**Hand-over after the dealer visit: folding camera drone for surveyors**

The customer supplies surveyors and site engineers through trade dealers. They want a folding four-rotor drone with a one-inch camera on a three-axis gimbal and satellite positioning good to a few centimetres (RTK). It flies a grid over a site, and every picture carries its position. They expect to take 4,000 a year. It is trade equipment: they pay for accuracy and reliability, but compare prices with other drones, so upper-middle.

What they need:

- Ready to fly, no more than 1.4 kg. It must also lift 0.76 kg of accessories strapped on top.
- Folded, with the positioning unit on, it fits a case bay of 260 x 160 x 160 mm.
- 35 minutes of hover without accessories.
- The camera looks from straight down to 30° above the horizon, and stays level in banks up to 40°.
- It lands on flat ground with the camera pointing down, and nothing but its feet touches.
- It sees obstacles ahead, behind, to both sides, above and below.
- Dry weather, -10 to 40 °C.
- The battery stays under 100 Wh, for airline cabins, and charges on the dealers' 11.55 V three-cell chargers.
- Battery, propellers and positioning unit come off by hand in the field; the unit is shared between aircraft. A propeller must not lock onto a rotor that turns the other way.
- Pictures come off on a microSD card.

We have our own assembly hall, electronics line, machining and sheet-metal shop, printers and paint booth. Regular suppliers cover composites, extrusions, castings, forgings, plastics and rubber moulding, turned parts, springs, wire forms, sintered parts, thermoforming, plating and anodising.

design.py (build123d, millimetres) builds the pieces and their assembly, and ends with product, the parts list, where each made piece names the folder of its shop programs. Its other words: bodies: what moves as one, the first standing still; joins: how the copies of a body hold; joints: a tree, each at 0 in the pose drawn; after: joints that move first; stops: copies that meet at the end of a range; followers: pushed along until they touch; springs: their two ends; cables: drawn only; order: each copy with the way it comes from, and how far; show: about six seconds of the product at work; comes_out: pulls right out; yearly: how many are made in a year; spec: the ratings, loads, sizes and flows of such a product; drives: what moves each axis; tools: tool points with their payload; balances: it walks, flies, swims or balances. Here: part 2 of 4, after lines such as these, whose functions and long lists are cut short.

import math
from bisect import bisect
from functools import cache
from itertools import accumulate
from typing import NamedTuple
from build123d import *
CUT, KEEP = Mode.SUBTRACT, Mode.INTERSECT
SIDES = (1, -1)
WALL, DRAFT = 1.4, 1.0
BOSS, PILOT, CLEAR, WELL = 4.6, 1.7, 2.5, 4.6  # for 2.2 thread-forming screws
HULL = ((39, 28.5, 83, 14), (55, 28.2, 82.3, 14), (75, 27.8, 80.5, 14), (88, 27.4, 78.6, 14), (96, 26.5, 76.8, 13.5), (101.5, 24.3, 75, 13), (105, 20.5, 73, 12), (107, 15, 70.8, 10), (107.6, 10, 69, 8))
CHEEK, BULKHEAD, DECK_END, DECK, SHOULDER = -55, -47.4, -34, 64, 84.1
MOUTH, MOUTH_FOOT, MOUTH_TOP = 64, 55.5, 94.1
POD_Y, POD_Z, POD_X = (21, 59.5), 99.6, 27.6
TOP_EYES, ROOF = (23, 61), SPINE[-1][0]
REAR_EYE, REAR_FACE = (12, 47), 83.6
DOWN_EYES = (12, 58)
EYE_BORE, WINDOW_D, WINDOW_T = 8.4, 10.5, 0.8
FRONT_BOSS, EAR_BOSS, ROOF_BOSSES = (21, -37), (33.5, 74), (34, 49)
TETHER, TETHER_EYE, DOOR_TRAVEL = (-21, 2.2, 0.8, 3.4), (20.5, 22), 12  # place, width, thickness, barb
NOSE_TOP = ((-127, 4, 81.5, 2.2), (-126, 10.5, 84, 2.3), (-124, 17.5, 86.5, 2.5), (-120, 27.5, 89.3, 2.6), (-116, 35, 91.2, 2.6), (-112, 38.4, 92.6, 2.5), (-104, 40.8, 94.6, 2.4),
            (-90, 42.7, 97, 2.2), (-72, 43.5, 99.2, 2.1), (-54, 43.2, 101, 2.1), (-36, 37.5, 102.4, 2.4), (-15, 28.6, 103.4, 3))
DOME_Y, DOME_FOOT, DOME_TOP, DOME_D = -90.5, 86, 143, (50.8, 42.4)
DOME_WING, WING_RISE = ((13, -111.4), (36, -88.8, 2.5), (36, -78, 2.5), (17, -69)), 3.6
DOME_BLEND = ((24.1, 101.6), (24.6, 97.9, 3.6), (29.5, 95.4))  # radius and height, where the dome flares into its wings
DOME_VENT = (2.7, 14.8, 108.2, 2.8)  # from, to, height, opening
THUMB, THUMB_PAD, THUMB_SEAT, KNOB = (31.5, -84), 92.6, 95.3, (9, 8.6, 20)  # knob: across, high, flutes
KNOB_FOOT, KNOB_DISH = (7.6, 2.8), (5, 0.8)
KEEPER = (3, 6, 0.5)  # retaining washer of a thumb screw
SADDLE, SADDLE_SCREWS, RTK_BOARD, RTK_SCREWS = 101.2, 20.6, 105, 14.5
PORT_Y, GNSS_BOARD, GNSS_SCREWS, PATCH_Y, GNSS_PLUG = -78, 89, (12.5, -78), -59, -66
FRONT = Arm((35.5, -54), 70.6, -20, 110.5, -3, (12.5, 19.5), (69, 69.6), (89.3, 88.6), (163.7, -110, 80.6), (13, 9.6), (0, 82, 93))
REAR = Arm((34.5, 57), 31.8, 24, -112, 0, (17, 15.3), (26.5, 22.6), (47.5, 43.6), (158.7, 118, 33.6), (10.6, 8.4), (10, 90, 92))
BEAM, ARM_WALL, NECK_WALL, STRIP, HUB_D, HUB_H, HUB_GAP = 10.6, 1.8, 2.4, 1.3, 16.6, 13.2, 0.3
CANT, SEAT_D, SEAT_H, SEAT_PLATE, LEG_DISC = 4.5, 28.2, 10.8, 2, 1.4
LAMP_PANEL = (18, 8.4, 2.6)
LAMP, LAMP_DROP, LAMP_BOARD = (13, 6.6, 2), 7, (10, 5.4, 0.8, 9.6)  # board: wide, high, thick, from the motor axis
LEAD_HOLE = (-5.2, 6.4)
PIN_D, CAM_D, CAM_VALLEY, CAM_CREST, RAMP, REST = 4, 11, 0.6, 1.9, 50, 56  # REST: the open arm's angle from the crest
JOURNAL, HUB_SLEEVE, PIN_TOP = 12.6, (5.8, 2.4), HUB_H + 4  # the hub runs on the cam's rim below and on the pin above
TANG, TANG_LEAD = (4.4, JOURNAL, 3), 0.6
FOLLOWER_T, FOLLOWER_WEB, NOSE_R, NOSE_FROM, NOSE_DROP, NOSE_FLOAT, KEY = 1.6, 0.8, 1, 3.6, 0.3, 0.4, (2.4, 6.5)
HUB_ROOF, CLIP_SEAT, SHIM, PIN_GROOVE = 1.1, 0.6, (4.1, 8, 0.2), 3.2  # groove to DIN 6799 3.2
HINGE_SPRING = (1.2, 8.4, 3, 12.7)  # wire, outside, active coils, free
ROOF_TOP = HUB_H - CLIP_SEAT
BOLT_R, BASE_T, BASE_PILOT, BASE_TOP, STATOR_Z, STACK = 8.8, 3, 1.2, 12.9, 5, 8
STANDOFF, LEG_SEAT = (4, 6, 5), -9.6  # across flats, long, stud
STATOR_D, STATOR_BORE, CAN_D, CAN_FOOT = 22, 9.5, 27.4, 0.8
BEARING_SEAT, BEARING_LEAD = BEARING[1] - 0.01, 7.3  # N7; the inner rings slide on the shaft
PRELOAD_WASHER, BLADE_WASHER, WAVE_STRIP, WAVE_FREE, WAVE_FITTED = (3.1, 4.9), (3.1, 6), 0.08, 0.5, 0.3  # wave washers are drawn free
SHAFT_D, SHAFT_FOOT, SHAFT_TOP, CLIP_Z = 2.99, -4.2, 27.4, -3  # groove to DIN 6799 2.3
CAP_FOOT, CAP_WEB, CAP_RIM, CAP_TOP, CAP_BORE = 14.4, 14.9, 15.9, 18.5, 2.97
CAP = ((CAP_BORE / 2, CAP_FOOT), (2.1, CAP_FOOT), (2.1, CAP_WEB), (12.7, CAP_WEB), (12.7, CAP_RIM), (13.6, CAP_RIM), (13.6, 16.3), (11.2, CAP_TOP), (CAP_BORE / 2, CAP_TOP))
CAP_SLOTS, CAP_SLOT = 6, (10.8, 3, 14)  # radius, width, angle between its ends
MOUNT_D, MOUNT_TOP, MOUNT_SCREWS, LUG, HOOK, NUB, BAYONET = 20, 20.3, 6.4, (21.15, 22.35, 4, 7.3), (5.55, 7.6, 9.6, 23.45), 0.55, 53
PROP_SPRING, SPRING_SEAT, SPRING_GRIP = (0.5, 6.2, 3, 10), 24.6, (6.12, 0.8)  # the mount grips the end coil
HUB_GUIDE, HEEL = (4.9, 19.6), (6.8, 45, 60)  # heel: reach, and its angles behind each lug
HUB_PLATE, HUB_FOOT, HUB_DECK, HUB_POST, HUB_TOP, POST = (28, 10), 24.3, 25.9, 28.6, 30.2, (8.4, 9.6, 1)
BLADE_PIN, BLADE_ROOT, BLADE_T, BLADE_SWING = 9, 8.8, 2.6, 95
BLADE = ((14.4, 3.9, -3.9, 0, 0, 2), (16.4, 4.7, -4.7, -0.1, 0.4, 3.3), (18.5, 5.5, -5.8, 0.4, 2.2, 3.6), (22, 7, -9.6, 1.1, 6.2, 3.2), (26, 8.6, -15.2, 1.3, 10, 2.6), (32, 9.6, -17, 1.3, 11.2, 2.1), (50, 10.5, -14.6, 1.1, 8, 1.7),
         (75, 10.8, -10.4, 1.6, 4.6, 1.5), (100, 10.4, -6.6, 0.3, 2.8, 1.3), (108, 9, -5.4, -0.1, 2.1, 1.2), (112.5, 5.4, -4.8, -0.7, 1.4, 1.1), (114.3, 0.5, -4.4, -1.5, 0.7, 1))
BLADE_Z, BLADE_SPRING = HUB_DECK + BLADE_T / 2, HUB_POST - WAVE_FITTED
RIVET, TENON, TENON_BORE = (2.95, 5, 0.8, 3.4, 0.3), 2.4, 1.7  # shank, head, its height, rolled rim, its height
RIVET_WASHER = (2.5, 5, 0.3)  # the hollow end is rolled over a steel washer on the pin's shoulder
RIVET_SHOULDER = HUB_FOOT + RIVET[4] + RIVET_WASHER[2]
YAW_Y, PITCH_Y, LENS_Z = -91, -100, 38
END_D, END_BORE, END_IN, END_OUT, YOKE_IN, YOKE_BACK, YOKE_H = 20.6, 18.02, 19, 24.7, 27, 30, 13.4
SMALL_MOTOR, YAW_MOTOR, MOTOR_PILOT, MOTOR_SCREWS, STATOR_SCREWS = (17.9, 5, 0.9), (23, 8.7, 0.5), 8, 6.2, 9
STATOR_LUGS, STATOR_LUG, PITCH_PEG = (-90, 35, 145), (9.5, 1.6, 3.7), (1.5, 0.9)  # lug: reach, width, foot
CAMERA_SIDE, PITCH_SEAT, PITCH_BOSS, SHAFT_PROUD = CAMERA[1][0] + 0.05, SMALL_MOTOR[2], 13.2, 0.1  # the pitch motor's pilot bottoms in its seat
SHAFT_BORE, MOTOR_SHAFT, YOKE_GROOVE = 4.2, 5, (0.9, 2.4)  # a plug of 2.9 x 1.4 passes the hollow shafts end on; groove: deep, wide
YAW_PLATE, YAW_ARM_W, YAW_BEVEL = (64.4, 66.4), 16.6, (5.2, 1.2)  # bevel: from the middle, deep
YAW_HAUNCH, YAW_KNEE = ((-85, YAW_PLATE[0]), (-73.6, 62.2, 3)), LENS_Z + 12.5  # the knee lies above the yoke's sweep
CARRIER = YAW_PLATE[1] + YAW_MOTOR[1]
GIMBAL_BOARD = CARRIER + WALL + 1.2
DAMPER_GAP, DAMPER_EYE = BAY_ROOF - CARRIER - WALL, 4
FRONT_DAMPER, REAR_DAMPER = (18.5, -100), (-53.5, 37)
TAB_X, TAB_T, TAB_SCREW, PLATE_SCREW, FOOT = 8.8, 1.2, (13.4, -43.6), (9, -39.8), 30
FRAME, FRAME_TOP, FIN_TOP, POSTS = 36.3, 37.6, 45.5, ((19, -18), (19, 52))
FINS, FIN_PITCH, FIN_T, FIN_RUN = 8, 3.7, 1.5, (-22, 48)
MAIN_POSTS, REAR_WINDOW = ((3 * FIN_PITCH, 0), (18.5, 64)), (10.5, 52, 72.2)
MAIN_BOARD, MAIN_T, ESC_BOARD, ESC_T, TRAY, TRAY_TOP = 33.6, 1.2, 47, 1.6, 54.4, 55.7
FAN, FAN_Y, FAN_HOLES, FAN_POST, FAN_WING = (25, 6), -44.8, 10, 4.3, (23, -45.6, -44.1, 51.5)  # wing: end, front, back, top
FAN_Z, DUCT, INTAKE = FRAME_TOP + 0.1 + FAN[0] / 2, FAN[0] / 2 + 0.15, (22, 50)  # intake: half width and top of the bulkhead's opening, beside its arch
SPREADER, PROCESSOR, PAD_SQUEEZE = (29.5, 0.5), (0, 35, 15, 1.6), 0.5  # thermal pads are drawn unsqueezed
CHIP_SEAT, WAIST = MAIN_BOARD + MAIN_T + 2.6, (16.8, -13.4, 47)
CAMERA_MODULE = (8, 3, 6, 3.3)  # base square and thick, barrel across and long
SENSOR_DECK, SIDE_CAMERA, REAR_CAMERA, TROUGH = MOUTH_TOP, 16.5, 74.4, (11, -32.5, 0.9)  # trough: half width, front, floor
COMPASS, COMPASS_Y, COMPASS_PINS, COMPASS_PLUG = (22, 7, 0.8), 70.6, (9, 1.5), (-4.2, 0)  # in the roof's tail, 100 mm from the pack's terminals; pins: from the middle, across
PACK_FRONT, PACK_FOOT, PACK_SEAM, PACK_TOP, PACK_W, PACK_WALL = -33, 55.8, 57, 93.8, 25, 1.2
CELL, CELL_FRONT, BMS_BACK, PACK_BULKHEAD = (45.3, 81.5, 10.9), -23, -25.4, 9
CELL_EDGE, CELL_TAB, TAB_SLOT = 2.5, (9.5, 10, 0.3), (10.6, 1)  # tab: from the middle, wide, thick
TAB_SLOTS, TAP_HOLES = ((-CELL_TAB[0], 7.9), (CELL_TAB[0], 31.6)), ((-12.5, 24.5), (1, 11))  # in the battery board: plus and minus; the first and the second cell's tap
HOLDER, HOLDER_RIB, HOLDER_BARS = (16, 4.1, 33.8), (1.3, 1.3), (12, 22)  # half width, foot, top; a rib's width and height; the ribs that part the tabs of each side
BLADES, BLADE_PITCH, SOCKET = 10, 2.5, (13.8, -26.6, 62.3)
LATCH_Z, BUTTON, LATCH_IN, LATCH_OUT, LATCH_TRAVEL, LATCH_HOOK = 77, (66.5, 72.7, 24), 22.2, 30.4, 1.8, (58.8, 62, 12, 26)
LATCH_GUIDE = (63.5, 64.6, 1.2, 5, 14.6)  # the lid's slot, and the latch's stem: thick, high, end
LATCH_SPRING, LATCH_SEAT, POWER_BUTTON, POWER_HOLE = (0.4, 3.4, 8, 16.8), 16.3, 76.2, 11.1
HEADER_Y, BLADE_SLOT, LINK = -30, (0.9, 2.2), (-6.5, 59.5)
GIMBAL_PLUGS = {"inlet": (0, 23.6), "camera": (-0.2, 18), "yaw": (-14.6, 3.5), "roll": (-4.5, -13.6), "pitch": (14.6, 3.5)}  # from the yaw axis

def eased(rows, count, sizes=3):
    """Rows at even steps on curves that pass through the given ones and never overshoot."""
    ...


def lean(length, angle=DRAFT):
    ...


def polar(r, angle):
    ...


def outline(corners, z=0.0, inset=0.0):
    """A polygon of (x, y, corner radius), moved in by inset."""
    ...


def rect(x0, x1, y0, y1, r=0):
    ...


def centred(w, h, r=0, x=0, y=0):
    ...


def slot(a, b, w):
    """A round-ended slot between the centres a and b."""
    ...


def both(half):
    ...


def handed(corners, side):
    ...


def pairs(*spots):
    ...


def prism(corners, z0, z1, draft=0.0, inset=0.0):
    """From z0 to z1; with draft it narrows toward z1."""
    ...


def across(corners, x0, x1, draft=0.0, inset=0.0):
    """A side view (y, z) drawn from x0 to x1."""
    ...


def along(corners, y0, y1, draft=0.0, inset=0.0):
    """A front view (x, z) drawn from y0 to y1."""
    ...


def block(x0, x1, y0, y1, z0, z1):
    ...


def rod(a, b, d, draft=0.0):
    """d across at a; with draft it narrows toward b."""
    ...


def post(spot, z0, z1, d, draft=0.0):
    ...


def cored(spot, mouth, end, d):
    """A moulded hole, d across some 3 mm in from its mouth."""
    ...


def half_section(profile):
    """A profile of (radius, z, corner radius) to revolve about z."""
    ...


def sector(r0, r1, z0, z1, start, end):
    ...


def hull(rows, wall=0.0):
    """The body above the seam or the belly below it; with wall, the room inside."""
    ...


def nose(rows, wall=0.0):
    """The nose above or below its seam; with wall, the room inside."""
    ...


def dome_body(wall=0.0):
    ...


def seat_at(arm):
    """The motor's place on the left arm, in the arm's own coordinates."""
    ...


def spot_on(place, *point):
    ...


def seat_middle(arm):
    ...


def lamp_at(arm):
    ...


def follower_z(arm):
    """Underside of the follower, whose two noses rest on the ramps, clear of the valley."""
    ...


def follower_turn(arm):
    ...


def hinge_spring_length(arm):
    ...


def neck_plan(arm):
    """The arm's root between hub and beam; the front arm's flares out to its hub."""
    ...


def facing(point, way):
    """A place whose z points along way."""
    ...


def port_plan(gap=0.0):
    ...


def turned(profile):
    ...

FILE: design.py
# ---- Inside the body
def make_inner_frame():
    """Die-cast backbone and heat sink between the two boards. Its outer fins carry the fan's duct on, and its waist lets a soldering iron reach all four arms' leads."""
    wing, front, back, top = FAN_WING
    plan = both([(16.5, front - 0.8, 1), (wing + 0.6, front - 0.2, 1), (24, -30, 4), (22.6, -26, 4), (22.6, WAIST[1], 1), (*WAIST[:2], 2), (WAIST[0], WAIST[2], 2), (22.6, WAIST[2], 2), (22.6, 68, 3), (37, 70.4, 3), (37, 77.4, 3)])
    with BuildPart() as frame:
        extrude(Face(outline(plan, FRAME)), FRAME_TOP - FRAME, dir=(0, 0, 1))
        add(prism(rect(-REAR_WINDOW[0], *REAR_WINDOW, 2), 30, 40), mode=CUT)
        for k in range(FINS):
            x, start = (k - (FINS - 1) / 2) * FIN_PITCH, DECK_END if k in (0, FINS - 1) else FIN_RUN[0]
            add(prism(rect(x - FIN_T / 2, x + FIN_T / 2, start, FIN_RUN[1], 0.6), FRAME_TOP, FIN_TOP, 1.5))
        add(prism(centred(PROCESSOR[2] + 4.2, PROCESSOR[2] + 4.2, 2, *PROCESSOR[:2]), FRAME_TOP, CHIP_SEAT + 1.3, 2))
        add(prism(centred(PROCESSOR[2] + 1.6, PROCESSOR[2] + 1.6, 1, *PROCESSOR[:2]), FRAME - 0.1, CHIP_SEAT, 3), mode=CUT)
        add([prism(handed(centred(TETHER_EYE[1] - TETHER_EYE[0], 1.3, 0.3, sum(TETHER_EYE) / 2, TETHER[0] + way * (TETHER[1] / 2 + 0.8)), side), FRAME, MAIN_BOARD + MAIN_T + 0.15, 1.5) for side in SIDES for way in SIDES])
        add([prism(handed(rect(DUCT, wing, front, back, 0.6), side), FRAME_TOP, top, 1) for side in SIDES])  # close the bulkhead's opening beside the fan
        add([post(p, FRAME_TOP, ESC_BOARD, 5.6, 1.5) for p in pairs(*POSTS)] + [post(p, *span, 5.4, 2) for p in pairs(*MAIN_POSTS) for span in ((FRAME, MAIN_BOARD + MAIN_T), (FRAME_TOP, FRAME_TOP + 0.5))])
        add([prism(handed(slot(PLATE_SCREW, TAB_SCREW, 4.8), side), FRAME, FOOT, 1.5) for side in SIDES])
        add([prism(rect(side * 7.4, side * FAN[0] / 2, FAN_Y + FAN[1], FAN_Y + FAN[1] + FAN_POST, 0.8), FRAME_TOP, FRAME_TOP + 5.6, 1.5) for side in SIDES])
        add([prism(handed(rect(7, 17, REAR_CAMERA - 1.9, REAR_CAMERA + 0.1, 0.7), side), FRAME_TOP, 51.5, 1.2) for side in SIDES])
        half = CAMERA_MODULE[0] / 2
        add([prism(rect(x + way * near, x + way * (half + 1.5), REAR_CAMERA - 1, REAR_CAMERA + 1.8, 0.3), FRAME_TOP, z - half + rise, 1.2)  # ledge and cheeks that set each rear camera
             for x, z in pairs(REAR_EYE) for way in SIDES for near, rise in ((half - 1.2, 0), (half - 0.07, 2.2))])
        add([post(p, 30, 40, CLEAR) for p in pairs(FRONT_BOSS, EAR_BOSS)], mode=CUT)
        add([rod(a, Vector(b) + (Vector(b) - Vector(a)).normalized() * past, d) for a, b, d, past in frame_taps()], mode=CUT)
    return frame.part


def frame_taps():
    """Tapped holes of the frame: from, to, thread, and how far the tap runs out. Those under the fan's wings are blind."""
    fan, past = FAN_Z - FAN_HOLES, 0.9
    return ([((*p, ESC_BOARD), (*p, FRAME), 2, past) for p in pairs(*POSTS)] + [((*p, MAIN_BOARD + MAIN_T), (*p, FRAME_TOP + 0.5), 2, past) for p in pairs(*MAIN_POSTS)]
            + [((*p, FOOT), (*p, FOOT + 5.2), 2, 0) for p in pairs(TAB_SCREW)] + [((*p, FOOT), (*p, FRAME_TOP), 1.6, past) for p in pairs(PLATE_SCREW)]
            + [((x, FAN_Y + FAN[1], fan), (x, FAN_Y + FAN[1] + FAN_POST, fan), 2, past) for x in (FAN_HOLES, -FAN_HOLES)])


def make_battery_tray():
    """Floor of the battery tunnel, with guide rails and the front stop. Two cheeks beside the blades close the end of the fan's duct."""
    with BuildPart() as tray:
        extrude(Face(outline([(-26.5, -34.3), (26.5, -34.3), (26.5, 80.5, 12.4), (-26.5, 80.5, 12.4)], TRAY)), TRAY_TOP - TRAY - 0.3, dir=(0, 0, 1))
        add([prism(rect(x - 1, x + 1, -32, 76, 0.9), TRAY, TRAY_TOP + 0.05) for x in (-23.5, -15.5, 15.5, 23.5)])
        add([prism(handed([(22.6, -34.3), (26.5, -34.3), (26.5, 60), (PACK_W + 0.2, 60), (PACK_W + 0.2, PACK_FRONT - 0.05), (22.6, PACK_FRONT - 0.05)], side), TRAY, 59.5, 1) for side in SIDES])
        add([post(p, TRAY + 0.5, ESC_BOARD + ESC_T, 6.8, 1) for p in pairs(*POSTS)])
        cheeks = ((TRAY, ESC_BOARD + ESC_T + 0.2, HEADER_Y), (TRAY + 0.5, DECK - 1.5, PACK_FRONT - 0.05))
        add([prism(handed(rect(SOCKET[0] + 0.5, SOCKET[0] + 1.7, -34.3, end), side), root, tip, 0.55) for root, tip, end in cheeks for side in SIDES])
        add([post(p, 60, ESC_BOARD + ESC_T + 1.6, 4.6, 0.8) for p in pairs(*POSTS)] + [block(-SOCKET[0] - 0.5, SOCKET[0] + 0.5, -40, SOCKET[1], 50, 60)], mode=CUT)
        add([post(p, 40, 60, 2.3) for p in pairs(*POSTS)], mode=CUT)
    return tray.part


def make_sensor_bracket():
    """Stiff bracket under the roof, with a seat for each upward and sideways camera; it is the battery's ceiling, its trough carries the flat cables over the pack, and its tail the compass."""
    top, half = ROOF - WINDOW_T - 0.3 - CAMERA_MODULE[1] - CAMERA_MODULE[3], CAMERA_MODULE[0] / 2
    with BuildPart() as bracket:
        extrude(Face(outline(both([(21, 13, 4), (21, 67, 4), (COMPASS[0] / 2 + 2, COMPASS_Y + COMPASS[1] / 2 + 0.3, 4)]), SENSOR_DECK)), 1.3, dir=(0, 0, 1))
        add([post(p, SENSOR_DECK + 1, SENSOR_DECK + 2.6, COMPASS_PINS[1], 1) for p in pairs((COMPASS_PINS[0], COMPASS_Y))])
        add(prism(rect(-TROUGH[0], TROUGH[0], TROUGH[1], 15, 1), SENSOR_DECK, SENSOR_DECK + TROUGH[2]))
        add([prism(handed(rect(TROUGH[0] - 1.2, TROUGH[0], TROUGH[1] + 1, 13.5), side), SENSOR_DECK + 0.5, SENSOR_DECK + 2 * TROUGH[2]) for side in SIDES])
        for side in SIDES:
            add(prism(handed(rect(SIDE_CAMERA - 1.4, SIDE_CAMERA + 0.03, POD_Y[0] - 5.4, POD_Y[1] + 5.4, 0.5), side), SENSOR_DECK + 1, POD_Z + half, 0.55))
            add([prism(handed(rect(SIDE_CAMERA - 0.5, SIDE_CAMERA + 2.6, y + way * (half + 0.03), y + way * (half + 1.2)), side), SENSOR_DECK + 1, POD_Z, 0.55) for y in POD_Y for way in SIDES])
            add([prism(handed(rect(SIDE_CAMERA - 0.5, SIDE_CAMERA + 2.4, y - half - 0.5, y + half + 0.5), side), SENSOR_DECK + 1, POD_Z - half) for y in POD_Y])
        add([prism(centred(11, 11, 1.5, 0, y), SENSOR_DECK + 1, top + 0.9, 1) for y in TOP_EYES] + [post((0, y), SENSOR_DECK + 1, SENSOR_DECK + 3.4, 7.2, 1) for y in ROOF_BOSSES])
        add([prism(centred(2 * half + 0.1, 2 * half + 0.1, 0.5, 0, y), top, top + 2) for y in TOP_EYES], mode=CUT)
        add([prism(centred(8.4, 8.4, 0.8, 0, y), SENSOR_DECK - 1, top - 1.3, 1) for y in TOP_EYES] + [post((0, y), SENSOR_DECK - 1, SENSOR_DECK + 2.1, WELL) for y in ROOF_BOSSES], mode=CUT)
        add([post((0, y), 90, 100, CLEAR) for y in ROOF_BOSSES], mode=CUT)
    return bracket.part


def plate(corners, thickness, holes=(), z=0.0):
    """A flat piece with round holes (x, y, d)."""
    with BuildPart() as piece:
        with BuildSketch(Plane.XY.offset(z)):
            add(Face(outline(corners)))
            for x, y, d in holes:
                with Locations((x, y)):
                    Circle(d / 2, mode=CUT)
        extrude(amount=thickness, dir=(0, 0, 1))
    return piece.part


SPREADER_PLAN, SPREADER_HOLES = rect(-15.5, 15.5, -4, 68, 3), [(0, y, 13) for y in DOWN_EYES]
RETAINER_PLAN = both([(6, -2.6, 1), (11, -1.9, 1.8), (11, 1.9, 1.8), (6, 2.6, 1)])
RETAINER_T, RETAINER_HOLES = 0.5, [(side * PLATE_SCREW[0], 0, 1.8) for side in SIDES]


def make_heat_spreader():
    return plate(SPREADER_PLAN, SPREADER[1], SPREADER_HOLES)


def make_connector_plate():
    return plate(RETAINER_PLAN, RETAINER_T, RETAINER_HOLES)


# ---- Circuit boards, bare: outline, thickness, holes.
BOARDS = {
    "motor controller": (rect(-23.5, 23.5, -33.6, 68, 2), ESC_T, [(*p, 2.2) for p in pairs(*POSTS)]),
    "main": (both([(6, -43, 1), (6, -32.6, 1), (22, -32.6, 2), (22, 69, 2)]), MAIN_T, [(*p, 2.2) for p in pairs(*MAIN_POSTS)]),
    "satellite": (rect(-17, 17, -98, -48, 3), 1, [(*p, 2.4) for p in pairs(GNSS_SCREWS)]),
    "rtk": (both([(10, -17.5, 2), (18, -8, 2), (18, 6, 2), (11, 17, 2)]), 1, [(side * RTK_SCREWS, 0, 2.4) for side in SIDES]),
    "gimbal": (both([(9, -17, 2), (13.5, -11, 2), (13.5, -4, 1), (18, -2, 1), (18, 27, 2)]), 1, [(0, 0, MOTOR_SHAFT)] + [(*polar(STATOR_SCREWS, a), 1.8) for a in (-90, 30, 150)]),
    "battery": (rect(-22, 22, 0, 34, 1.5), 1.2, []),
    "lamp": (centred(*LAMP_BOARD[:2], 0.6), LAMP_BOARD[2], []),
    "compass": (centred(*COMPASS[:2], 1), COMPASS[2], [(side * COMPASS_PINS[0], 0, COMPASS_PINS[1] + 0.1) for side in SIDES]),
}


def make_motor_controller():
    with BuildPart() as board:
        add(plate(*BOARDS["motor controller"]))
        with BuildSketch(), Locations([(x, HEADER_Y) for x in blade_places()]):
            SlotOverall(*BLADE_SLOT[::-1], rotation=90)
        extrude(amount=ESC_T, mode=CUT)
    return board.part


def make_main_board():
    return plate(*BOARDS["main"])


def make_satellite_board():
    return plate(*BOARDS["satellite"])


def make_rtk_board():
    return plate(*BOARDS["rtk"])


def make_gimbal_board():
    return plate(*BOARDS["gimbal"])


def make_battery_board():
    with BuildPart() as board:
        add(plate(*BOARDS["battery"]))
        with BuildSketch(), Locations(TAB_SLOTS):
            SlotOverall(*TAB_SLOT)
        extrude(amount=BOARDS["battery"][1], mode=CUT)
    return board.part


def make_compass_board():
    return plate(*BOARDS["compass"])


def make_lamp_board():
    return plate(*BOARDS["lamp"])


# ---- Battery
def pack_body(wall=0.0):
    """The tub that lies in the tunnel, and the head that carries on the body's lines."""
    foot = PACK_SEAM - bool(wall)
    tub = along([(-PACK_W + wall, foot), (PACK_W - wall, foot), (PACK_W - 0.5 - wall, PACK_TOP - wall, 2.5 - wall), (-PACK_W + 0.5 + wall, PACK_TOP - wall, 2.5 - wall)], PACK_FRONT - 1, MOUTH + 3)
    tub &= across([(PACK_FRONT + wall, 50), (90, 50), (90, 100), (PACK_FRONT + wall + 0.5, 100)], -30, 30)
    head = across([(MOUTH + 0.2 + wall, foot), (90, foot), (90, PACK_TOP - wall), (MOUTH + 0.6 + wall, PACK_TOP - wall)], -30, 30)
    return tub + (hull(HULL, wall) & head)


def button_plan(gap=0.0):
    return rect(BUTTON[0] - gap, BUTTON[1] + gap, LATCH_Z - BUTTON[2] / 2 - gap, LATCH_Z + BUTTON[2] / 2 + gap, 1.8 + gap)


def latch_openings(side):
    front, back, high, _ = LATCH_HOOK
    return [across(plan, side * 20, side * 32) for plan in (button_plan(0.15), rect(front - 0.15, back + 0.15, LATCH_Z - high / 2 - 0.15, LATCH_Z + high / 2 + 0.15))]


def socket_notch():
    return along([(-SOCKET[0] - 0.6, 50), (SOCKET[0] + 0.6, 50), (SOCKET[0] + 0.05, SOCKET[2] + 0.1), (-SOCKET[0] - 0.05, SOCKET[2] + 0.1)], -36, -30)


def latch_seat(side):
    """Hangs from the ceiling behind a latch, with a web at its back and a cheek on each side of the spring.."""
    y, half, x = sum(BUTTON[:2]) / 2, LATCH_SPRING[1] / 2 + 0.05, LATCH_SEAT + 0.15
    cup = [(x, half), (x + 0.8, half), (x + 0.8, half + 1.1), (x - 1.2, half + 1.1), (x - 1.2, 0.6), (x - 7, 0.6)]
    return prism(handed([(u, y + v) for u, v in cup] + [(u, y - v) for u, v in cup[::-1]], side), PACK_TOP - PACK_WALL + 0.1, LATCH_Z - 2.4, 0.55)


def make_battery_case():
    """The latches and their springs are complete in it before the lid goes on."""
    ceiling = PACK_TOP - PACK_WALL + 0.1
    with BuildPart() as case:
        add(pack_body())
        add(pack_body(PACK_WALL), mode=CUT)
        add([latch_seat(side) for side in SIDES])
        stay = [(PACK_FRONT + 1, ceiling), (SOCKET[1] - 0.1, ceiling), (SOCKET[1] - 0.15, ceiling - 2.6), (SOCKET[1] - 0.9, ceiling - 3.8), (PACK_FRONT + 1, ceiling - 3.8)]
        add([across(stay, side * 20, side * 23) & prism(centred(1.1, 20, 0, side * 21.3, SOCKET[1]), ceiling, 85, 0.55) for side in SIDES])  # hold the top of the board
        add([*latch_openings(1), *latch_openings(-1), rod((0, 75, LATCH_Z), (0, 85, LATCH_Z), POWER_HOLE), socket_notch()], mode=CUT)
    return case.part


def make_battery_lid():
    """Floor of the pack."""
    _, w, tail, r = eased(HULL, 200, 2)[42]
    plan = both([(PACK_W, PACK_FRONT), (PACK_W, MOUTH + 0.2), (w, MOUTH + 0.2), (w, tail, r)])
    stem, top, stub = sum(LATCH_GUIDE[:2]) / 2, LATCH_Z + 4, HOLDER[0] + 0.3
    with BuildPart() as lid:
        extrude(Face(outline(plan, PACK_FOOT)), PACK_SEAM - PACK_FOOT, dir=(0, 0, 1))
        stop = LATCH_IN - LATCH_TRAVEL + 0.15
        for face, way, end in ((LATCH_GUIDE[0], -1, 59), (LATCH_GUIDE[1], 1, 73)):
            upright = [(stop - 7, face), (stop, face), (stop, end), (stop - 1.5, end), (stop - 1.5, face + way * 1.5), (stop - 7, face + way * 1.5)]
            add([prism(handed(upright, side), PACK_SEAM, top, 0.55) for side in SIDES])
        add(across([(BUTTON[0] + 0.6, top + 1), (BUTTON[0] + 0.8, LATCH_Z - 2), (75, LATCH_Z - 2), (75, top + 1)], -25, 25), mode=CUT)
        add(across([(stem, top - 3), (stem + 1.3, top + 0.2), (stem - 1.3, top + 0.2)], -25, 25), mode=CUT)  # lead-in for the latches' stems
        corner = [(stub, BMS_BACK + 0.03), (stub + 1.2, BMS_BACK + 0.03), (stub + 1.2, CELL_FRONT - 1.3), (21, CELL_FRONT - 1.3), (21, CELL_FRONT - 0.05), (stub, CELL_FRONT - 0.05)]
        add([prism(handed(corner, side), PACK_SEAM, PACK_SEAM + PACK_BULKHEAD, 0.55) for side in SIDES])  # take the push of the blades
        add([prism(handed(rect(22.7, PACK_W - PACK_WALL - 0.05, -28, 56), side), PACK_SEAM, PACK_SEAM + 1.2) for side in SIDES])
        add([prism(handed(rect(20.3, 23.2, SOCKET[1] - 1.6, SOCKET[1] - 0.1, 0.4), side), PACK_SEAM, PACK_SEAM + 4, 1) for side in SIDES])  # hold the board when the pack is pulled
        add(block(-SOCKET[0] - 0.05, SOCKET[0] + 0.05, -40, SOCKET[1] + 0.05, 50, 60), mode=CUT)
    return lid.part


def make_tab_holder():
    """Insulating plate between the cells and their board, with a pocket of its own for each pair of tabs and each pole."""
    (half, foot, top), (rib, deep), thick = HOLDER, HOLDER_RIB, CELL_FRONT - BMS_BACK
    inner = 2 * CELL_TAB[0] - half + rib
    with BuildPart() as holder:
        add(prism(rect(-half, half, foot, top, 1), 0, -thick, 1))
        pockets = [rect(rib - inner, inner - rib, foot + rib, top - rib, 0.4)]
        pockets += [handed(rect(inner, half - rib, a, b, 0.3), side) for side, bar in zip((-1, 1), HOLDER_BARS) for a, b in ((foot + rib, bar - rib / 2), (bar + rib / 2, top - rib))]
        add([prism(pocket, -thick, deep - thick, 1, -0.15) for pocket in pockets], mode=CUT)
        add(prism(centred(4, 1, 0, inner - rib / 2, TAP_HOLES[1][1]), -thick, deep - thick, 1), mode=CUT)  # way for a tap's wire
        add([prism(centred(TAB_SLOT[0] - 0.3, 2 * TAB_SLOT[1], 0.3, x, y - 0.3), deep - thick, 0.1, 1) for x, y in TAB_SLOTS] + [post(p, deep - thick, 0.1, 2, 1) for p in TAP_HOLES], mode=CUT)
    return holder.part


def make_battery_latch():
    """Ribbed side button with the hook that catches behind a rib in the tunnel's mouth; drawn along z, outward."""
    front, back, high, tip = LATCH_HOOK
    button = [(y, z - LATCH_Z, r) for y, z, r in button_plan()]
    with BuildPart() as latch:
        add(prism(button, LATCH_IN, LATCH_OUT - 0.4, 0.6))
        add([prism(centred(4.2, 1, 0.45, sum(BUTTON[:2]) / 2, (k - 4) * 2.3), LATCH_OUT - 0.5, LATCH_OUT) for k in range(9)])
        add(prism(rect(front, BUTTON[0] + 1, -high / 2 - 1.5, high / 2 + 1.5), LATCH_IN, PACK_W - PACK_WALL - 0.4))
        add(prism(rect(BUTTON[1] - 1, BUTTON[1] + 1.4, -2, 2), LATCH_IN, PACK_W - PACK_WALL - 0.4))  # toe, so that the spring can't tip the hook in
        add(along([(front, LATCH_IN + 1), (back, LATCH_IN + 1), (back, tip), (back - 0.9, tip), (front, tip - 1.5)], -high / 2, high / 2))
        add(prism(centred(*LATCH_GUIDE[2:4], 0.4, sum(LATCH_GUIDE[:2]) / 2), LATCH_IN + 0.5, LATCH_GUIDE[4]))  # stem, so that the hook can't cock
        add(prism(button, LATCH_IN - 1, LATCH_OUT - 1.7, 0.6, 1.2), mode=CUT)
        add(post((sum(BUTTON[:2]) / 2, 0), LATCH_OUT - 1.6, LATCH_IN + 1, 2.3, 1))  # guide for the spring
    return latch.part


# ---- RTK dome
def saddle_spots():
    return [polar(SADDLE_SCREWS, a) for a in (-90, 30, 150)]


def dome_slots(inset=0.0):
    a, b, z, h = DOME_VENT
    return [along(handed(slot((a + h / 2, z), (b - h / 2, z), h), side), -120, -105, 0, inset) for side in SIDES]

def make_dome():
    """Radome with two wings that follow the nose."""
    raised = lambda by: Pos(0, 0, by) * nose(NOSE_TOP)
    with BuildPart() as dome:
        add(dome_body())
        add(prism(both(DOME_WING), DOME_FOOT + 0.5, 104, 1.5) & raised(WING_RISE))
        flare = Solid.revolve(half_section([(20, DOME_BLEND[0][1]), *DOME_BLEND, (DOME_BLEND[-1][0], 88), (20, 88)]), 360, Axis.Z)
        add(Pos(0, DOME_Y) * Rot(0, 0, 90) * flare & prism(both(DOME_WING), DOME_FOOT + 0.5, 104, 1.5, 0.15))
        add([post(p, 90, THUMB_SEAT, 8.6, 2) for p in pairs(THUMB)])
        add(dome_body(WALL), mode=CUT)
        add(raised(0.15), mode=CUT)
        add([post(p, 80, THUMB_PAD, 7.9) for p in pairs(THUMB)] + [post(p, THUMB_SEAT, 110, KNOB[0] + 0.8) for p in pairs(THUMB)], mode=CUT)
        add([post(p, THUMB_PAD, THUMB_PAD + 2, 7) for p in pairs(THUMB)])
        add([post(p, THUMB_PAD - 1, THUMB_PAD + KEEPER[2] + 0.05, KEEPER[1] + 0.1) for p in pairs(THUMB)], mode=CUT)
        spots = [(x, y + DOME_Y) for x, y in saddle_spots()]
        add([post(p, DOME_TOP, SADDLE + 1.3, BOSS + 0.5, 0.55) & dome_body(WALL / 2) for p in spots])
        add([cored(p, SADDLE + 1.3, 116, PILOT) for p in spots] + [post(p, 85, 100, 3.3) for p in pairs(THUMB)] + dome_slots() + [post((0, DOME_Y), DOME_TOP + 1, DOME_TOP - 0.25, 6, 45)], mode=CUT)
    return dome.part


def make_dome_saddle():
    """Floor of the dome, which carries the receiver.."""
    with BuildPart() as saddle:
        with BuildSketch(Plane.XY.offset(SADDLE)):
            Circle(22.5)
            with Locations(saddle_spots()):
                Circle(CLEAR / 2, mode=CUT)
            add(Pos(0, -DOME_Y) * Face(outline(port_plan(0.4))), mode=CUT)
        extrude(amount=1.3)
        add([post((side * RTK_SCREWS, 0), SADDLE, z, BOSS + 0.1, 1) for side in SIDES for z in (RTK_BOARD, SADDLE - 2)])
        add([post((side * RTK_SCREWS, 0), 110, 98, PILOT) for side in SIDES], mode=CUT)
    return saddle.part


def make_thumb_knob():
    """Fluted knob with a coned foot and a dished top, pressed on the knurled head of an M3 cap screw."""
    (d, high, flutes), (foot, waist), (dish, deep) = KNOB, KNOB_FOOT, KNOB_DISH
    with BuildPart() as knob:
        revolve(half_section([(2.7, 0), (foot / 2, 0), (d / 2, waist), (d / 2 - 0.1, high, 0.7), (dish / 2 + 0.2, high), (dish / 2, high - deep), (0, high - deep), (0, high - deep - 1.5), (2.2, high - deep - 1.5), (2.3, 2.8), (2.7, 2.8)]), Axis.Z)
        add([rod((*polar(d / 2 + 0.12, a), waist + 0.3), (*polar(d / 2 - 0.02, a), high + 1), 0.7) for a in (k * 360 / flutes for k in range(flutes))], mode=CUT)
    return knob.part


# ---- Arms; each is drawn as the left one, with x along it from the hinge axis
def beam_rows(arm):
    """Station, front and rear face, seam and top of the beam; it drops and widens into the motor seat."""
    length, middle, _ = seat_middle(arm)
    y0, y1, top = arm.offset - BEAM / 2, arm.offset + BEAM / 2, arm.motor[2] + 0.9
    e0, e1 = min(y0, middle - 6.5), max(y1, middle + 6.5)
    rows = [(10, 0, arm.high[0]), (length - 38, 0, arm.high[1]), (length - 31, 0.08, arm.high[1] - 0.9), (length - 17, 0.6, top + 1.3), (length - 6, 1, top - 1.2)]
    return [(s, y0 + (e0 - y0) * f, y1 + (e1 - y1) * f, beam_seam(arm, s), z) for s, f, z in rows]


def beam_seam(arm, s):
    return arm.low[0] + STRIP + (arm.low[1] - arm.low[0]) * (s - 15) / (seat_middle(arm)[0] - 29)


def beam_zone(arm, inset=0.0):
    """All that lies outboard of the slanted step at the arm's root."""
    a, b = arm.step
    return prism([(a + (a - b), arm.offset - 1.5 * BEAM), (200, -40), (200, 40), (b + (b - a), arm.offset + 1.5 * BEAM)], arm.low[1] - 5, arm.high[0] + 5, 0.6, inset)


def beam(arm, wall=0.0):
    sections = [Plane.YZ * outline([(y0 + wall, z0 - wall), (y1 - wall, z0 - wall), (y1 - wall - 0.35, z1 - wall, 2.8 - wall), (y0 + wall + 0.35, z1 - wall, 2.8 - wall)], s) for s, y0, y1, z0, z1 in beam_rows(arm)]
    return Solid.make_loft(sections, ruled=True) & beam_zone(arm, wall * 1.2)


def motor_seat(arm, wall=0.0):
    """The seat's wall stands upright under its canted face."""
    x, y, z = seat_middle(arm)
    return post((x, y), z - 9, z + 9, SEAT_D + 0.2 - 2 * wall, 1) & seat_at(arm) * post((0, 0), -SEAT_H - wall, -wall * SEAT_PLATE / ARM_WALL, 40)


def motor_room(arm, wall=0.0):
    """The beam ends clear of the motor's can."""
    x, y, _ = spot_on(seat_at(arm), 0, 0, 0)
    return post((x, y), arm.motor[2] + 15, arm.motor[2] - 8, CAN_D + 1.8 + 2 * wall, 1) & seat_at(arm) * post((0, 0), -wall * SEAT_PLATE / ARM_WALL, 20, 50)


def neck(arm, wall=0.0):
    return prism(neck_plan(arm), arm.hub - 8 * bool(wall), arm.hub + HUB_H - wall - 0.02, 0.6, wall - 0.08 * bool(wall))


def lamp_window(arm, gap=0.0):
    return lamp_at(arm) * across(centred(*LAMP), 9, 16, 0, -gap)


def lamp_panel(arm, wall=0.3):
    """The shallow recess round a lamp, wall deep."""
    return lamp_at(arm) * across(centred(*LAMP_PANEL), 16, 9, 1.5) - motor_seat(arm, wall)


def hub_keep(arm):
    return post((0, 0), arm.hub + HUB_H, arm.hub - 9, HUB_D + 0.3, 0.6)


def lead_notch(arm):
    end, top = (12.6, arm.hub + 7) if arm.offset else (11.2, arm.hub + 5.6)
    return along([(4, arm.hub - 1), (end, arm.hub - 1), (end - 0.2, top, 1.6), (4, top)], arm.offset + 2, 9) - hub_keep(arm)


def lead_hole(arm):
    return LEAD_HOLE[0], math.copysign(LEAD_HOLE[1], arm.offset - seat_middle(arm)[1])


def make_arm(arm, side):
    top, seat = arm.hub + HUB_H, seat_at(arm)
    upright = lambda x, y, d: post(spot_on(seat, x, y, -1), arm.motor[2] - 5, arm.motor[2] + 3, d)
    with BuildPart() as link:
        add(beam(arm))
        add(motor_room(arm), mode=CUT)
        add([motor_seat(arm), neck(arm), post((0, 0), arm.hub, top, HUB_D, 0.8)])
        add(beam(arm, ARM_WALL) - motor_room(arm, ARM_WALL), mode=CUT)
        add([motor_seat(arm, ARM_WALL), seat * post((0, 0), -SEAT_H, -20, SEAT_D + 0.2)], mode=CUT)
        add(neck(arm, NECK_WALL) - hub_keep(arm), mode=CUT)
        add([lead_notch(arm), lamp_window(arm, 0.05), lamp_panel(arm), post((0, 0), arm.hub - 1, arm.hub + ROOF_TOP - HUB_ROOF, CAM_D + 0.15, 0.5)], mode=CUT)
        add(post((0, 0), arm.hub - 1, arm.hub - HUB_GAP + CAM_CREST + 0.2, JOURNAL + 0.13, 0.5), mode=CUT)
        add(post((0, 0), arm.hub + ROOF_TOP - HUB_ROOF + 0.1, arm.hub + ROOF_TOP - HUB_ROOF - HUB_SLEEVE[1], HUB_SLEEVE[0], 0.6))
        add([Rot(0, 0, follower_turn(arm) + a) * prism(centred(2 * KEY[1] + 0.4, KEY[0] + 0.25), arm.hub - 1, follower_z(arm) + FOLLOWER_T + 1.3, 0.5) for a in (0, 90)], mode=CUT)
        add([post((0, 0), arm.hub, top + 1, PIN_D + 0.06), prism(slot((0, 0), (-HUB_D, 0), SHIM[1] + 0.4), arm.hub + ROOF_TOP, top + 1)], mode=CUT)  # the clip slides in from behind
        add([upright(0, 0, 9.3), upright(*lead_hole(arm), 4.6)] + [upright(*polar(BOLT_R, a), 2.5) for a in (60, 180, 300)], mode=CUT)
        if side < 0:
            mirror(about=Plane.XZ, mode=Mode.REPLACE)
    return link.part


def make_arm_strip(arm, side):
    """Closes the channel under an arm; two tongues locate it."""
    rows = beam_rows(arm)
    with BuildPart() as strip:
        loft([Plane.YZ * Face(outline([(y0, z), (y0 + 0.1, z - STRIP, 1), (y1 - 0.1, z - STRIP, 1), (y1, z)], s)) for s, y0, y1, z, _ in rows], ruled=True)
        add(beam_zone(arm), mode=KEEP)
        add(post(seat_middle(arm), 10, 90, SEAT_D + 1.4), mode=CUT)
        a, b, half = 24, rows[1][0], BEAM / 2 - ARM_WALL - 0.1
        tongue = [(a, beam_seam(arm, a) - 0.5), (b, beam_seam(arm, b) - 0.5), (b, beam_seam(arm, b) + 1), (a, beam_seam(arm, a) + 1)]
        add([along(tongue, arm.offset + way * half, arm.offset + way * (half - 0.9)) for way in SIDES])
        if side < 0:
            mirror(about=Plane.XZ, mode=Mode.REPLACE)
    return strip.part


def make_front_left_arm():
    return make_arm(FRONT, 1)


def make_front_right_arm():
    return make_arm(FRONT, -1)


def make_rear_left_arm():
    return make_arm(REAR, 1)


def make_rear_right_arm():
    return make_arm(REAR, -1)


def make_front_left_strip():
    return make_arm_strip(FRONT, 1)


def make_front_right_strip():
    return make_arm_strip(FRONT, -1)


def make_rear_left_strip():
    return make_arm_strip(REAR, 1)


def make_rear_right_strip():
    return make_arm_strip(REAR, -1)


def leg_length(arm):
    """The canted leg just reaches the floor."""
    return (arm.motor[2] - polar(arm.leg[1] / 2 - 1.5, CANT)[1] - 1.5) / polar(1, CANT)[0] + 1.5


def make_leg(arm):
    """Hollow leg on the disc that closes the motor seat; three screws of its own hold it to the motor's standoffs."""
    (top, foot), tip, under = arm.leg, -leg_length(arm), -SEAT_H - LEG_DISC
    spots = [polar(BOLT_R, a) for a in (60, 180, 300)]
    with BuildPart() as leg:
        revolve(half_section([(0, tip), (foot / 2, tip, 1.5), (top / 2, under, 1.5), (SEAT_D / 2 - 0.1, under, 1), (SEAT_D / 2, -SEAT_H), (top / 2 - 1.7, -SEAT_H, 1), (foot / 2 - 1.3, tip + 1.5, 0.6), (0, tip + 1.5)]), Axis.Z)
        if arm is FRONT:
            add(prism(rect(-foot / 2 + 0.8, foot / 2 - 0.8, 0.4, 1.6), tip + 1.5, tip + 16, 0.5))  # web for the antenna
        add([post(p, -SEAT_H - 0.2, -SEAT_PLATE - STANDOFF[1], 6.2, 1) for p in spots])
        add([post(p, -14, LEG_SEAT, 4.25, 1) for p in spots], mode=CUT)
        add([post(p, -7, -10, 2.3, 0.6) for p in spots], mode=CUT)
    return leg.part


def make_front_leg():
    return make_leg(FRONT)


def make_rear_leg():
    return make_leg(REAR)


def make_lamp_lens():
    """Diffuser in the end of an arm; two ribs carry its board."""
    face = LAMP_BOARD[3] + LAMP_BOARD[2]
    with BuildPart() as lens:
        Cylinder(SEAT_D / 2 + 0.3, 10)
        Cylinder(SEAT_D / 2 - 1.2, 10, mode=CUT)
        add(across(centred(*LAMP), 9, 16), mode=KEEP)
        add([block(face, 12.9, side * 4.1, side * 5.1, -1.8, 1.8) for side in SIDES])
    return lens.part


def make_hinge_cam():
    """Hinge pin with the fixed cam's two lobes, the rim that the hub runs on, and the tang that keys it to the shell.."""
    r, groove = PIN_D / 2, HUB_GAP + ROOF_TOP + SHIM[2]
    toe = NOSE_R / polar(1, RAMP)[1] - lean(NOSE_FLOAT + NOSE_R, 90 - RAMP)
    lobe = prism([(0, 0), polar(20, -REST), polar(20, REST)], CAM_VALLEY, CAM_CREST, 90 - RAMP, toe)
    with BuildPart() as cam:
        add([post((0, 0), 0, CAM_VALLEY, 2 * CAM_D), lobe, Rot(0, 0, 180) * lobe])
        add(post((0, 0), 0, CAM_CREST, CAM_D + 0.4), mode=KEEP)
        revolve(half_section([(CAM_D / 2, 0), (JOURNAL / 2, 0), (JOURNAL / 2, CAM_CREST - 0.2), (JOURNAL / 2 - 0.2, CAM_CREST), (CAM_D / 2, CAM_CREST)]), Axis.Z)
        revolve(half_section([(0, 0), (r, 0), (r - 0.02, groove - 0.05), (PIN_GROOVE / 2, groove - 0.05), (PIN_GROOVE / 2, groove + 0.6), (r - 0.02, groove + 0.6),
                              (r - 0.02, PIN_TOP - 0.4), (r - 0.4, PIN_TOP), (0, PIN_TOP)]), Axis.Z)
        extrude(Face(outline(centred(*TANG[:2], 0.8))), TANG[2] - TANG_LEAD, dir=(0, 0, -1))
        add(prism(centred(*TANG[:2], 0.8), TANG_LEAD - TANG[2], -TANG[2], 39))  # the lead-in turns the cam up its ramps as the tang goes home
    return cam.part


def make_hinge_follower():
    """Keyed to the arm, it rides over the cam's lobes on two half-round noses.."""
    low = -NOSE_DROP - NOSE_R
    with BuildPart() as follower:
        with BuildSketch():
            Circle(CAM_D / 2 - 0.1)
            for a in (0, 90):
                RectangleRounded(2 * KEY[1], KEY[0], 0.4, rotation=a)
            Circle(PIN_D / 2 + 0.06, mode=CUT)
        extrude(amount=FOLLOWER_T)
        add(post((0, 0), FOLLOWER_WEB, 3, HINGE_SPRING[1] + 0.3), mode=CUT)
        add([across([(-NOSE_R, 0), (-NOSE_R, low, NOSE_R), (NOSE_R, low, NOSE_R), (NOSE_R, 0)], side * NOSE_FROM, side * (CAM_D / 2 - 0.2)) for side in SIDES])
    return follower.part


def coil(spring, length):
    return turned(rect(spring[1] / 2 - spring[0], spring[1] / 2, 0, length))


def make_hinge_spring():
    return coil(HINGE_SPRING, hinge_spring_length(FRONT))


def make_propeller_spring():
    return coil(PROP_SPRING, SPRING_SEAT - CAP_TOP)


def latch_spring_seats():
    return LATCH_SEAT, LATCH_OUT - 1.7


def make_latch_spring():
    return coil(LATCH_SPRING, latch_spring_seats()[1] - latch_spring_seats()[0])


# ---- Rotor drive and propeller
def make_motor_base():
    """Three-lobed foot and the tube that holds both bearings and the stator.."""
    with BuildPart() as base:
        with BuildSketch():
            Circle(5.6)
            for a in (60, 180, 300):
                add(Face(outline(slot((0, 0), polar(BOLT_R, a), 4.4))))
        extrude(amount=BASE_T)
        revolve(half_section([(0, -BASE_PILOT), (4.5, -BASE_PILOT), (4.55, 0), (5.4, 0), (5.4, BASE_T), (5.3, STATOR_Z), (4.7, STATOR_Z), (4.55, BASE_TOP), (0, BASE_TOP)]), Axis.Z)
        Hole(BEARING_SEAT / 2)
        add([post((0, 0), z, z + way * 0.3, BEARING_LEAD, 45) for z, way in ((BASE_TOP, -1), (-BASE_PILOT, 1))], mode=CUT)
        with PolarLocations(BOLT_R, 3, 60):
            Hole(1)
    return base.part


def cap_slot_ends():
    r, _, span = CAP_SLOT
    return [(polar(r, a - span / 2), polar(r, a + span / 2)) for a in (30 + k * 360 / CAP_SLOTS for k in range(CAP_SLOTS))]


def make_motor_cap():
    """Slotted red cap that joins the magnet can to the shaft."""
    with BuildPart() as cap:
        revolve(half_section(CAP), Axis.Z)
        with BuildSketch(Plane.XY.offset(CAP_FOOT)):
            for a, b in cap_slot_ends():
                add(Face(outline(slot(a, b, CAP_SLOT[1]))))
            with PolarLocations(MOUNT_SCREWS, 2):
                Circle(1)
        extrude(amount=6, dir=(0, 0, 1), mode=CUT)
    return cap.part


SHAFT = ((0, SHAFT_FOOT), (1.3, SHAFT_FOOT), (SHAFT_D / 2, SHAFT_FOOT + 0.2), (SHAFT_D / 2, CLIP_Z - 0.03), (1.15, CLIP_Z - 0.03), (1.15, CLIP_Z + 0.62), (SHAFT_D / 2, CLIP_Z + 0.62),
         (SHAFT_D / 2, SHAFT_TOP - 0.3), (1.2, SHAFT_TOP), (0, SHAFT_TOP))  # ground to g6: the bearings slide on by hand


def make_motor_shaft():
    return turned(SHAFT)


def hook_spans():
    """Angles of each hook's stop, lip and latch nub, for the anticlockwise mount."""
    return [(a - 32, a - 21.5, a + 20.5, a + 30) for a in (90, 270)]


def make_propeller_mount(hand):
    """Bayonet plate: pressed down 0.85, the hub's lugs turn under two hooks, where the spring holds them behind a nub. The drive pushes by the stops."""
    (inner, middle, outer, top), grip, land = HOOK, SPRING_GRIP[0] / 2, CAP_TOP + SPRING_GRIP[1]
    with BuildPart() as mount:
        revolve(half_section([(grip, CAP_TOP), (MOUNT_D / 2, CAP_TOP), (MOUNT_D / 2 - 0.2, MOUNT_TOP, 0.5), (3.4, MOUNT_TOP), (3.4, land + 0.4), (grip, land)]), Axis.Z)
        for stop, lip, nub, end in hook_spans():
            add(sector(inner - 0.1, middle, CAP_TOP - 1, MOUNT_TOP + 1, lip, end + 2), mode=CUT)
            add([sector(middle, outer - 0.4, MOUNT_TOP - 0.1, top, stop, end), sector(inner, middle, MOUNT_TOP - 0.1, top, stop, lip)])
            add([sector(inner, middle, LUG[1], top, lip, end), sector(inner + 0.5, middle, LUG[1] - NUB, LUG[1], nub, end)])
        with Locations((0, 0, MOUNT_TOP)), PolarLocations(MOUNT_SCREWS, 2):
            add(Solid.revolve(half_section([(0, 1), (2.3, 1), (2.3, 0), (1.1, -1.2), (1.1, -3), (0, -3)]), 360, Axis.Z), mode=CUT)
        if hand < 0:
            mirror(about=Plane.YZ, mode=Mode.REPLACE)
    return mount.part


def make_ccw_propeller_mount():
    return make_propeller_mount(1)


def make_cw_propeller_mount():
    return make_propeller_mount(-1)


def make_propeller_hub(hand):
    """Lower plate with the bayonet lugs; the post between the blades is their stop. On a mount of the other hand its heels land on the hooks, so it can't be locked."""
    foot, top, wide, reach = LUG
    with BuildPart() as hub:
        with BuildSketch(Plane.XY.offset(HUB_FOOT)):
            SlotOverall(*HUB_PLATE)
        extrude(amount=HUB_DECK - HUB_FOOT)
        extrude(Face(outline(centred(*POST), HUB_DECK)), HUB_POST - HUB_DECK, dir=(0, 0, 1))
        add([post((0, 0), foot, HUB_FOOT, HUB_PLATE[1] - 0.1), prism(centred(wide, HUB_PLATE[1]), foot, HUB_FOOT)])
        add(prism(centred(wide, 20), foot, top) & post((0, 0), foot, top, 2 * reach))
        add([sector(4.4, HEEL[0], foot, HUB_FOOT + 0.1, a + HEEL[1], a + HEEL[2]) for a in (90, 270)])
        add([post((0, 0), foot - 1, SPRING_SEAT, PROP_SPRING[1] + 0.5)] + [post((side * BLADE_PIN, 0), HUB_FOOT - 1, RIVET_SHOULDER, RIVET_WASHER[1] + 0.15) for side in SIDES], mode=CUT)
        add(post((0, 0), SPRING_SEAT + 0.1, HUB_GUIDE[1], HUB_GUIDE[0], 0.6))  # long guide on the shaft, against tilting
        Cylinder(SHAFT_D / 2 + 0.04, 70, mode=CUT)
        with Locations((BLADE_PIN, 0), (-BLADE_PIN, 0)):
            Cylinder(RIVET[0] / 2 + 0.04, 70, mode=CUT)
        if hand < 0:
            mirror(about=Plane.YZ, mode=Mode.REPLACE)
    return hub.part


def make_ccw_propeller_hub():
    return make_propeller_hub(1)


def make_cw_propeller_hub():
    return make_propeller_hub(-1)


def make_hub_plate():
    with BuildPart() as top:
        with BuildSketch(Plane.XY.offset(HUB_POST)):
            SlotOverall(*HUB_PLATE)
        extrude(amount=HUB_TOP - HUB_POST)
        fillet(top.edges().group_by(Axis.Z)[-1], 0.6)
        with Locations([(side * BLADE_PIN, 0, HUB_TOP) for side in SIDES]):
            CounterBoreHole(1.53, RIVET[1] / 2 + 0.1, RIVET[2])
        with Locations((0, 0, HUB_TOP)):
            Hole(2.6, 0.5)
    return top.part


def blade_pin_profile(is_set=True):
    shank, head, high, tail, low = RIVET
    neck, r, bore = HUB_FOOT + low, TENON / 2, TENON_BORE / 2
    tip = neck - low * (tail ** 2 - TENON_BORE ** 2) / (TENON ** 2 - TENON_BORE ** 2)
    end = [(r, neck), (tail / 2, neck), (tail / 2, HUB_FOOT), (bore, HUB_FOOT)] if is_set else [(r, tip), (bore, tip)]
    return [(0, HUB_TOP), (head / 2 - 0.25, HUB_TOP), (head / 2, HUB_TOP - 0.25), (head / 2, HUB_TOP - high), (shank / 2, HUB_TOP - high), (shank / 2, RIVET_SHOULDER), (r, RIVET_SHOULDER), *end, (bore, neck + 0.1), (0, RIVET_SHOULDER + 0.2)]


def make_blade_pin():
    return turned(blade_pin_profile())


def camber(row, u):
    """The middle line of a blade section, u from the leading to the trailing edge."""
    _, front, back, rise, drop, _ = row
    return front + (back - front) * u, rise - drop * u + 0.16 * (front - back) * u * (1 - u) * min(drop / 2, 1)


def aerofoil(row):
    points = []
    for k in range(12):
        u, s = (1 - math.cos(k * math.pi / 6)) / 2, math.sin(k * math.pi / 6)
        y, z = camber(row, u)
        points.append((row[0] - BLADE_PIN, y, z + row[5] / 2 * math.copysign(abs(s) ** 0.45, s) * (1.05 - 0.15 * u) * bool(k % 6)))
    return Face(Wire([Edge.make_spline(points, periodic=True, parameters=list(range(13)))]))


def blade_rows():
    return eased(BLADE[:5], 9)[:-1] + eased(BLADE[4:], 24)


def make_blade(hand):
    """Folding blade, drawn about its pin."""
    with BuildPart() as blade:
        loft([aerofoil(row) for row in blade_rows()])
        extrude(Face(outline([(-BLADE_ROOT / 2, y, BLADE_ROOT / 2) for y in (BLADE_ROOT / 2, -BLADE_ROOT / 2)] + [(7.2, y, 1.5) for y in (-BLADE_ROOT / 2, BLADE_ROOT / 2)], -BLADE_T / 2)), BLADE_T, dir=(0, 0, 1))
        Cylinder(1.53, 10, mode=CUT)
        add(post((0, 0), BLADE_SPRING - BLADE_Z, BLADE_T, BLADE_WASHER[1] + 0.3), mode=CUT)  # a wave washer's 3 N hold the stowed blade with 3.5 N mm
        if hand < 0:
            mirror(about=Plane.XZ, mode=Mode.REPLACE)
    return blade.part


def make_ccw_blade():
    return make_blade(1)


def make_cw_blade():
    return make_blade(-1)


# ---- Gimbal
def countersink(point, way, depth):
    """For an M1.6 countersunk screw that goes in along way."""
    return facing(point, way) * Solid.revolve(half_section([(0, -1), (1.55, -1), (1.55, 0), (0.9, 0.65), (0.9, depth), (0, depth)]), 360, Axis.Z)


def rotor_spots():
    return [polar(MOTOR_SCREWS, a) for a in (-90, 30, 150)]


def stator_spots():
    return [polar(STATOR_SCREWS, a) for a in (-90, 30, 150)]


def stator_lugs(place, gap=0.0):
    """Three lugs at uneven steps set a small gimbal motor's depth, squareness and zero; with gap, their pockets."""
    reach, wide, foot = STATOR_LUG
    return [place * Rot(0, 0, a) * prism(rect(8, reach + gap, -wide / 2 - gap, wide / 2 + gap), foot, 7 if gap else SMALL_MOTOR[1]) for a in STATOR_LUGS]


def carrier_eye_x():
    return TAB_X + TAB_T + DAMPER_GAP


def carrier_back(z):
    """The front face of the carrier's spine leans back as it goes down."""
    return -60.4 + (CARRIER - z) * lean(1, 2.5)


def eye_side(side):
    """All that lies outside the drafted inner face of a rear damper's eye."""
    x, z = carrier_eye_x(), REAR_DAMPER[1]
    return along(handed([(x + 0.1, z - 7), (60, z - 7), (60, z + 7.5), (x - 0.05, z + 7.5)], side), -64, -44)


def make_gimbal_carrier():
    """Y-shaped carrier: the yaw motor hangs under its head, and its fork reaches the two rear dampers."""
    (y, z), x, top = REAR_DAMPER, carrier_eye_x(), CARRIER + WALL
    head = both([(8, -107, 8), (23.2, -104.6, 4.4), (23.2, -95.6, 4.4), (14, -88, 5), (12.5, -80, 6), (7, -73, 6), (7, carrier_back(top) + 1.5)])
    fork = both([(7, top), (7.4, 58, 12), (x + WALL, z + 8, 3), (x + WALL, z + 3), (x - 0.6, z + 3), (x - 1.5, z + 5.4, 1.5)])
    slab = lambda back: across([(carrier_back(80), 80), (carrier_back(30), 30), (carrier_back(30) + back + 0.3, 30), (carrier_back(80) + back, 80)], -25, 25)
    with BuildPart() as carrier:
        extrude(Face(outline(head, CARRIER)), WALL, dir=(0, 0, 1))
        add(along(fork, -65, -50) & slab(1.6))
        add([along(handed([(5.5, z + 5.4), (7.2, z + 5.4), (6.8, top), (5.9, top)], side), -65, -50) & slab(4) for side in SIDES])
        eye = [(carrier_back(z + 7) + 0.3, z + 7), (carrier_back(z) + 0.3, z - 4.6, 4.2), (y + 4.6, z - 4.6, 4.4), (y + 4.6, z + 3.4, 4.4)]
        add([across(eye, side * (x - 1), side * (x + WALL)) & eye_side(side) for side in SIDES])
        add([post((a, b + YAW_Y), top - 0.2, GIMBAL_BOARD, 3.8) for a, b in stator_spots()])
        add(prism(centred(12, 1.1, 0.5, 0, YAW_Y + GIMBAL_PLUGS["inlet"][1] - 2), top - 0.2, GIMBAL_BOARD, 1))  # bears the board as its plugs are pressed on
        add([post((a, b + YAW_Y), 70, 85, 1.8) for a, b in stator_spots()] + [post((0, YAW_Y), 70, 85, MOTOR_SHAFT + 0.6)] + [post(p, 70, 85, DAMPER_EYE) for p in pairs(FRONT_DAMPER)] + [rod((-25, y, z), (25, y, z), DAMPER_EYE)], mode=CUT)
    return carrier.part


def make_damper():
    """Ribbed silicone mount, pulled through an eye at each end."""
    h, r = DAMPER_GAP / 2, DAMPER_EYE / 2
    half = [(3.2, 0), (4.2, 1.5, 0.9), (3.2, h), (r, h), (r, h + WALL), (3, h + WALL), (2.2, h + 3), (0.9, h + 3)]
    return turned([*half, *((c[0], -c[1], *c[2:]) for c in half[:0:-1])])


def tab_leaves():
    """The foot in plan and the upright from the side, each as far as the bend."""
    (y, z), root = REAR_DAMPER, TAB_X + 2 * TAB_T
    foot = [(root, y - 3), (root + 3.6, y - 3, 1), (TAB_SCREW[0] + 2.9, TAB_SCREW[1] + 2.5, 2.4), (root, TAB_SCREW[1] + 2.5, 2)]
    upright = [(y - 3, FOOT + TAB_T), (y + 4.4, FOOT + TAB_T), (y + 4.4, z + 4.4, 4.2), (y - 4.4, z + 4.4, 4.2), (y - 4.4, z - 2, 2)]
    return foot, upright


def make_damper_tab(side):
    (y, z), root, (foot, upright) = REAR_DAMPER, TAB_X + 2 * TAB_T, tab_leaves()
    with BuildPart() as tab:
        extrude(Face(outline(foot, FOOT - TAB_T)), TAB_T, dir=(0, 0, 1))
        add(across(upright, TAB_X, TAB_X + TAB_T))
        add(Pos(root, 0, FOOT + TAB_T) * Rot(90, 0, 0) * sector(TAB_T, 2 * TAB_T, 3 - y, -4.4 - y, 180, 270))
        add([post(TAB_SCREW, 20, 35, 2.2), rod((0, y, z), (20, y, z), DAMPER_EYE)], mode=CUT)
        if side < 0:
            mirror(about=Plane.YZ, mode=Mode.REPLACE)
    return tab.part


def make_left_damper_tab():
    return make_damper_tab(1)


def make_right_damper_tab():
    return make_damper_tab(-1)


def roll_ring():
    """Front and back of the ring that holds the roll motor."""
    return PITCH_Y + YOKE_BACK + END_IN - CAMERA_SIDE, PITCH_Y + YOKE_BACK + END_OUT - CAMERA_SIDE


def yaw_bevels():
    """What the bevels take off both sides of the yaw arm's front face."""
    (start, deep), face, (toe, (y, z, r)) = YAW_BEVEL, roll_ring()[0] + 0.3, YAW_HAUNCH
    ahead = lambda by: [toe, (y + by, z, r), (face + by, YAW_KNEE), (face + by, LENS_Z), (toe[0], LENS_Z)]
    return [Solid.make_loft([Plane.YZ * outline(ahead(by), side * x) for x, by in ((start - 1, -deep / 3), (start + 5, deep * 5 / 3))], ruled=True) for side in SIDES]
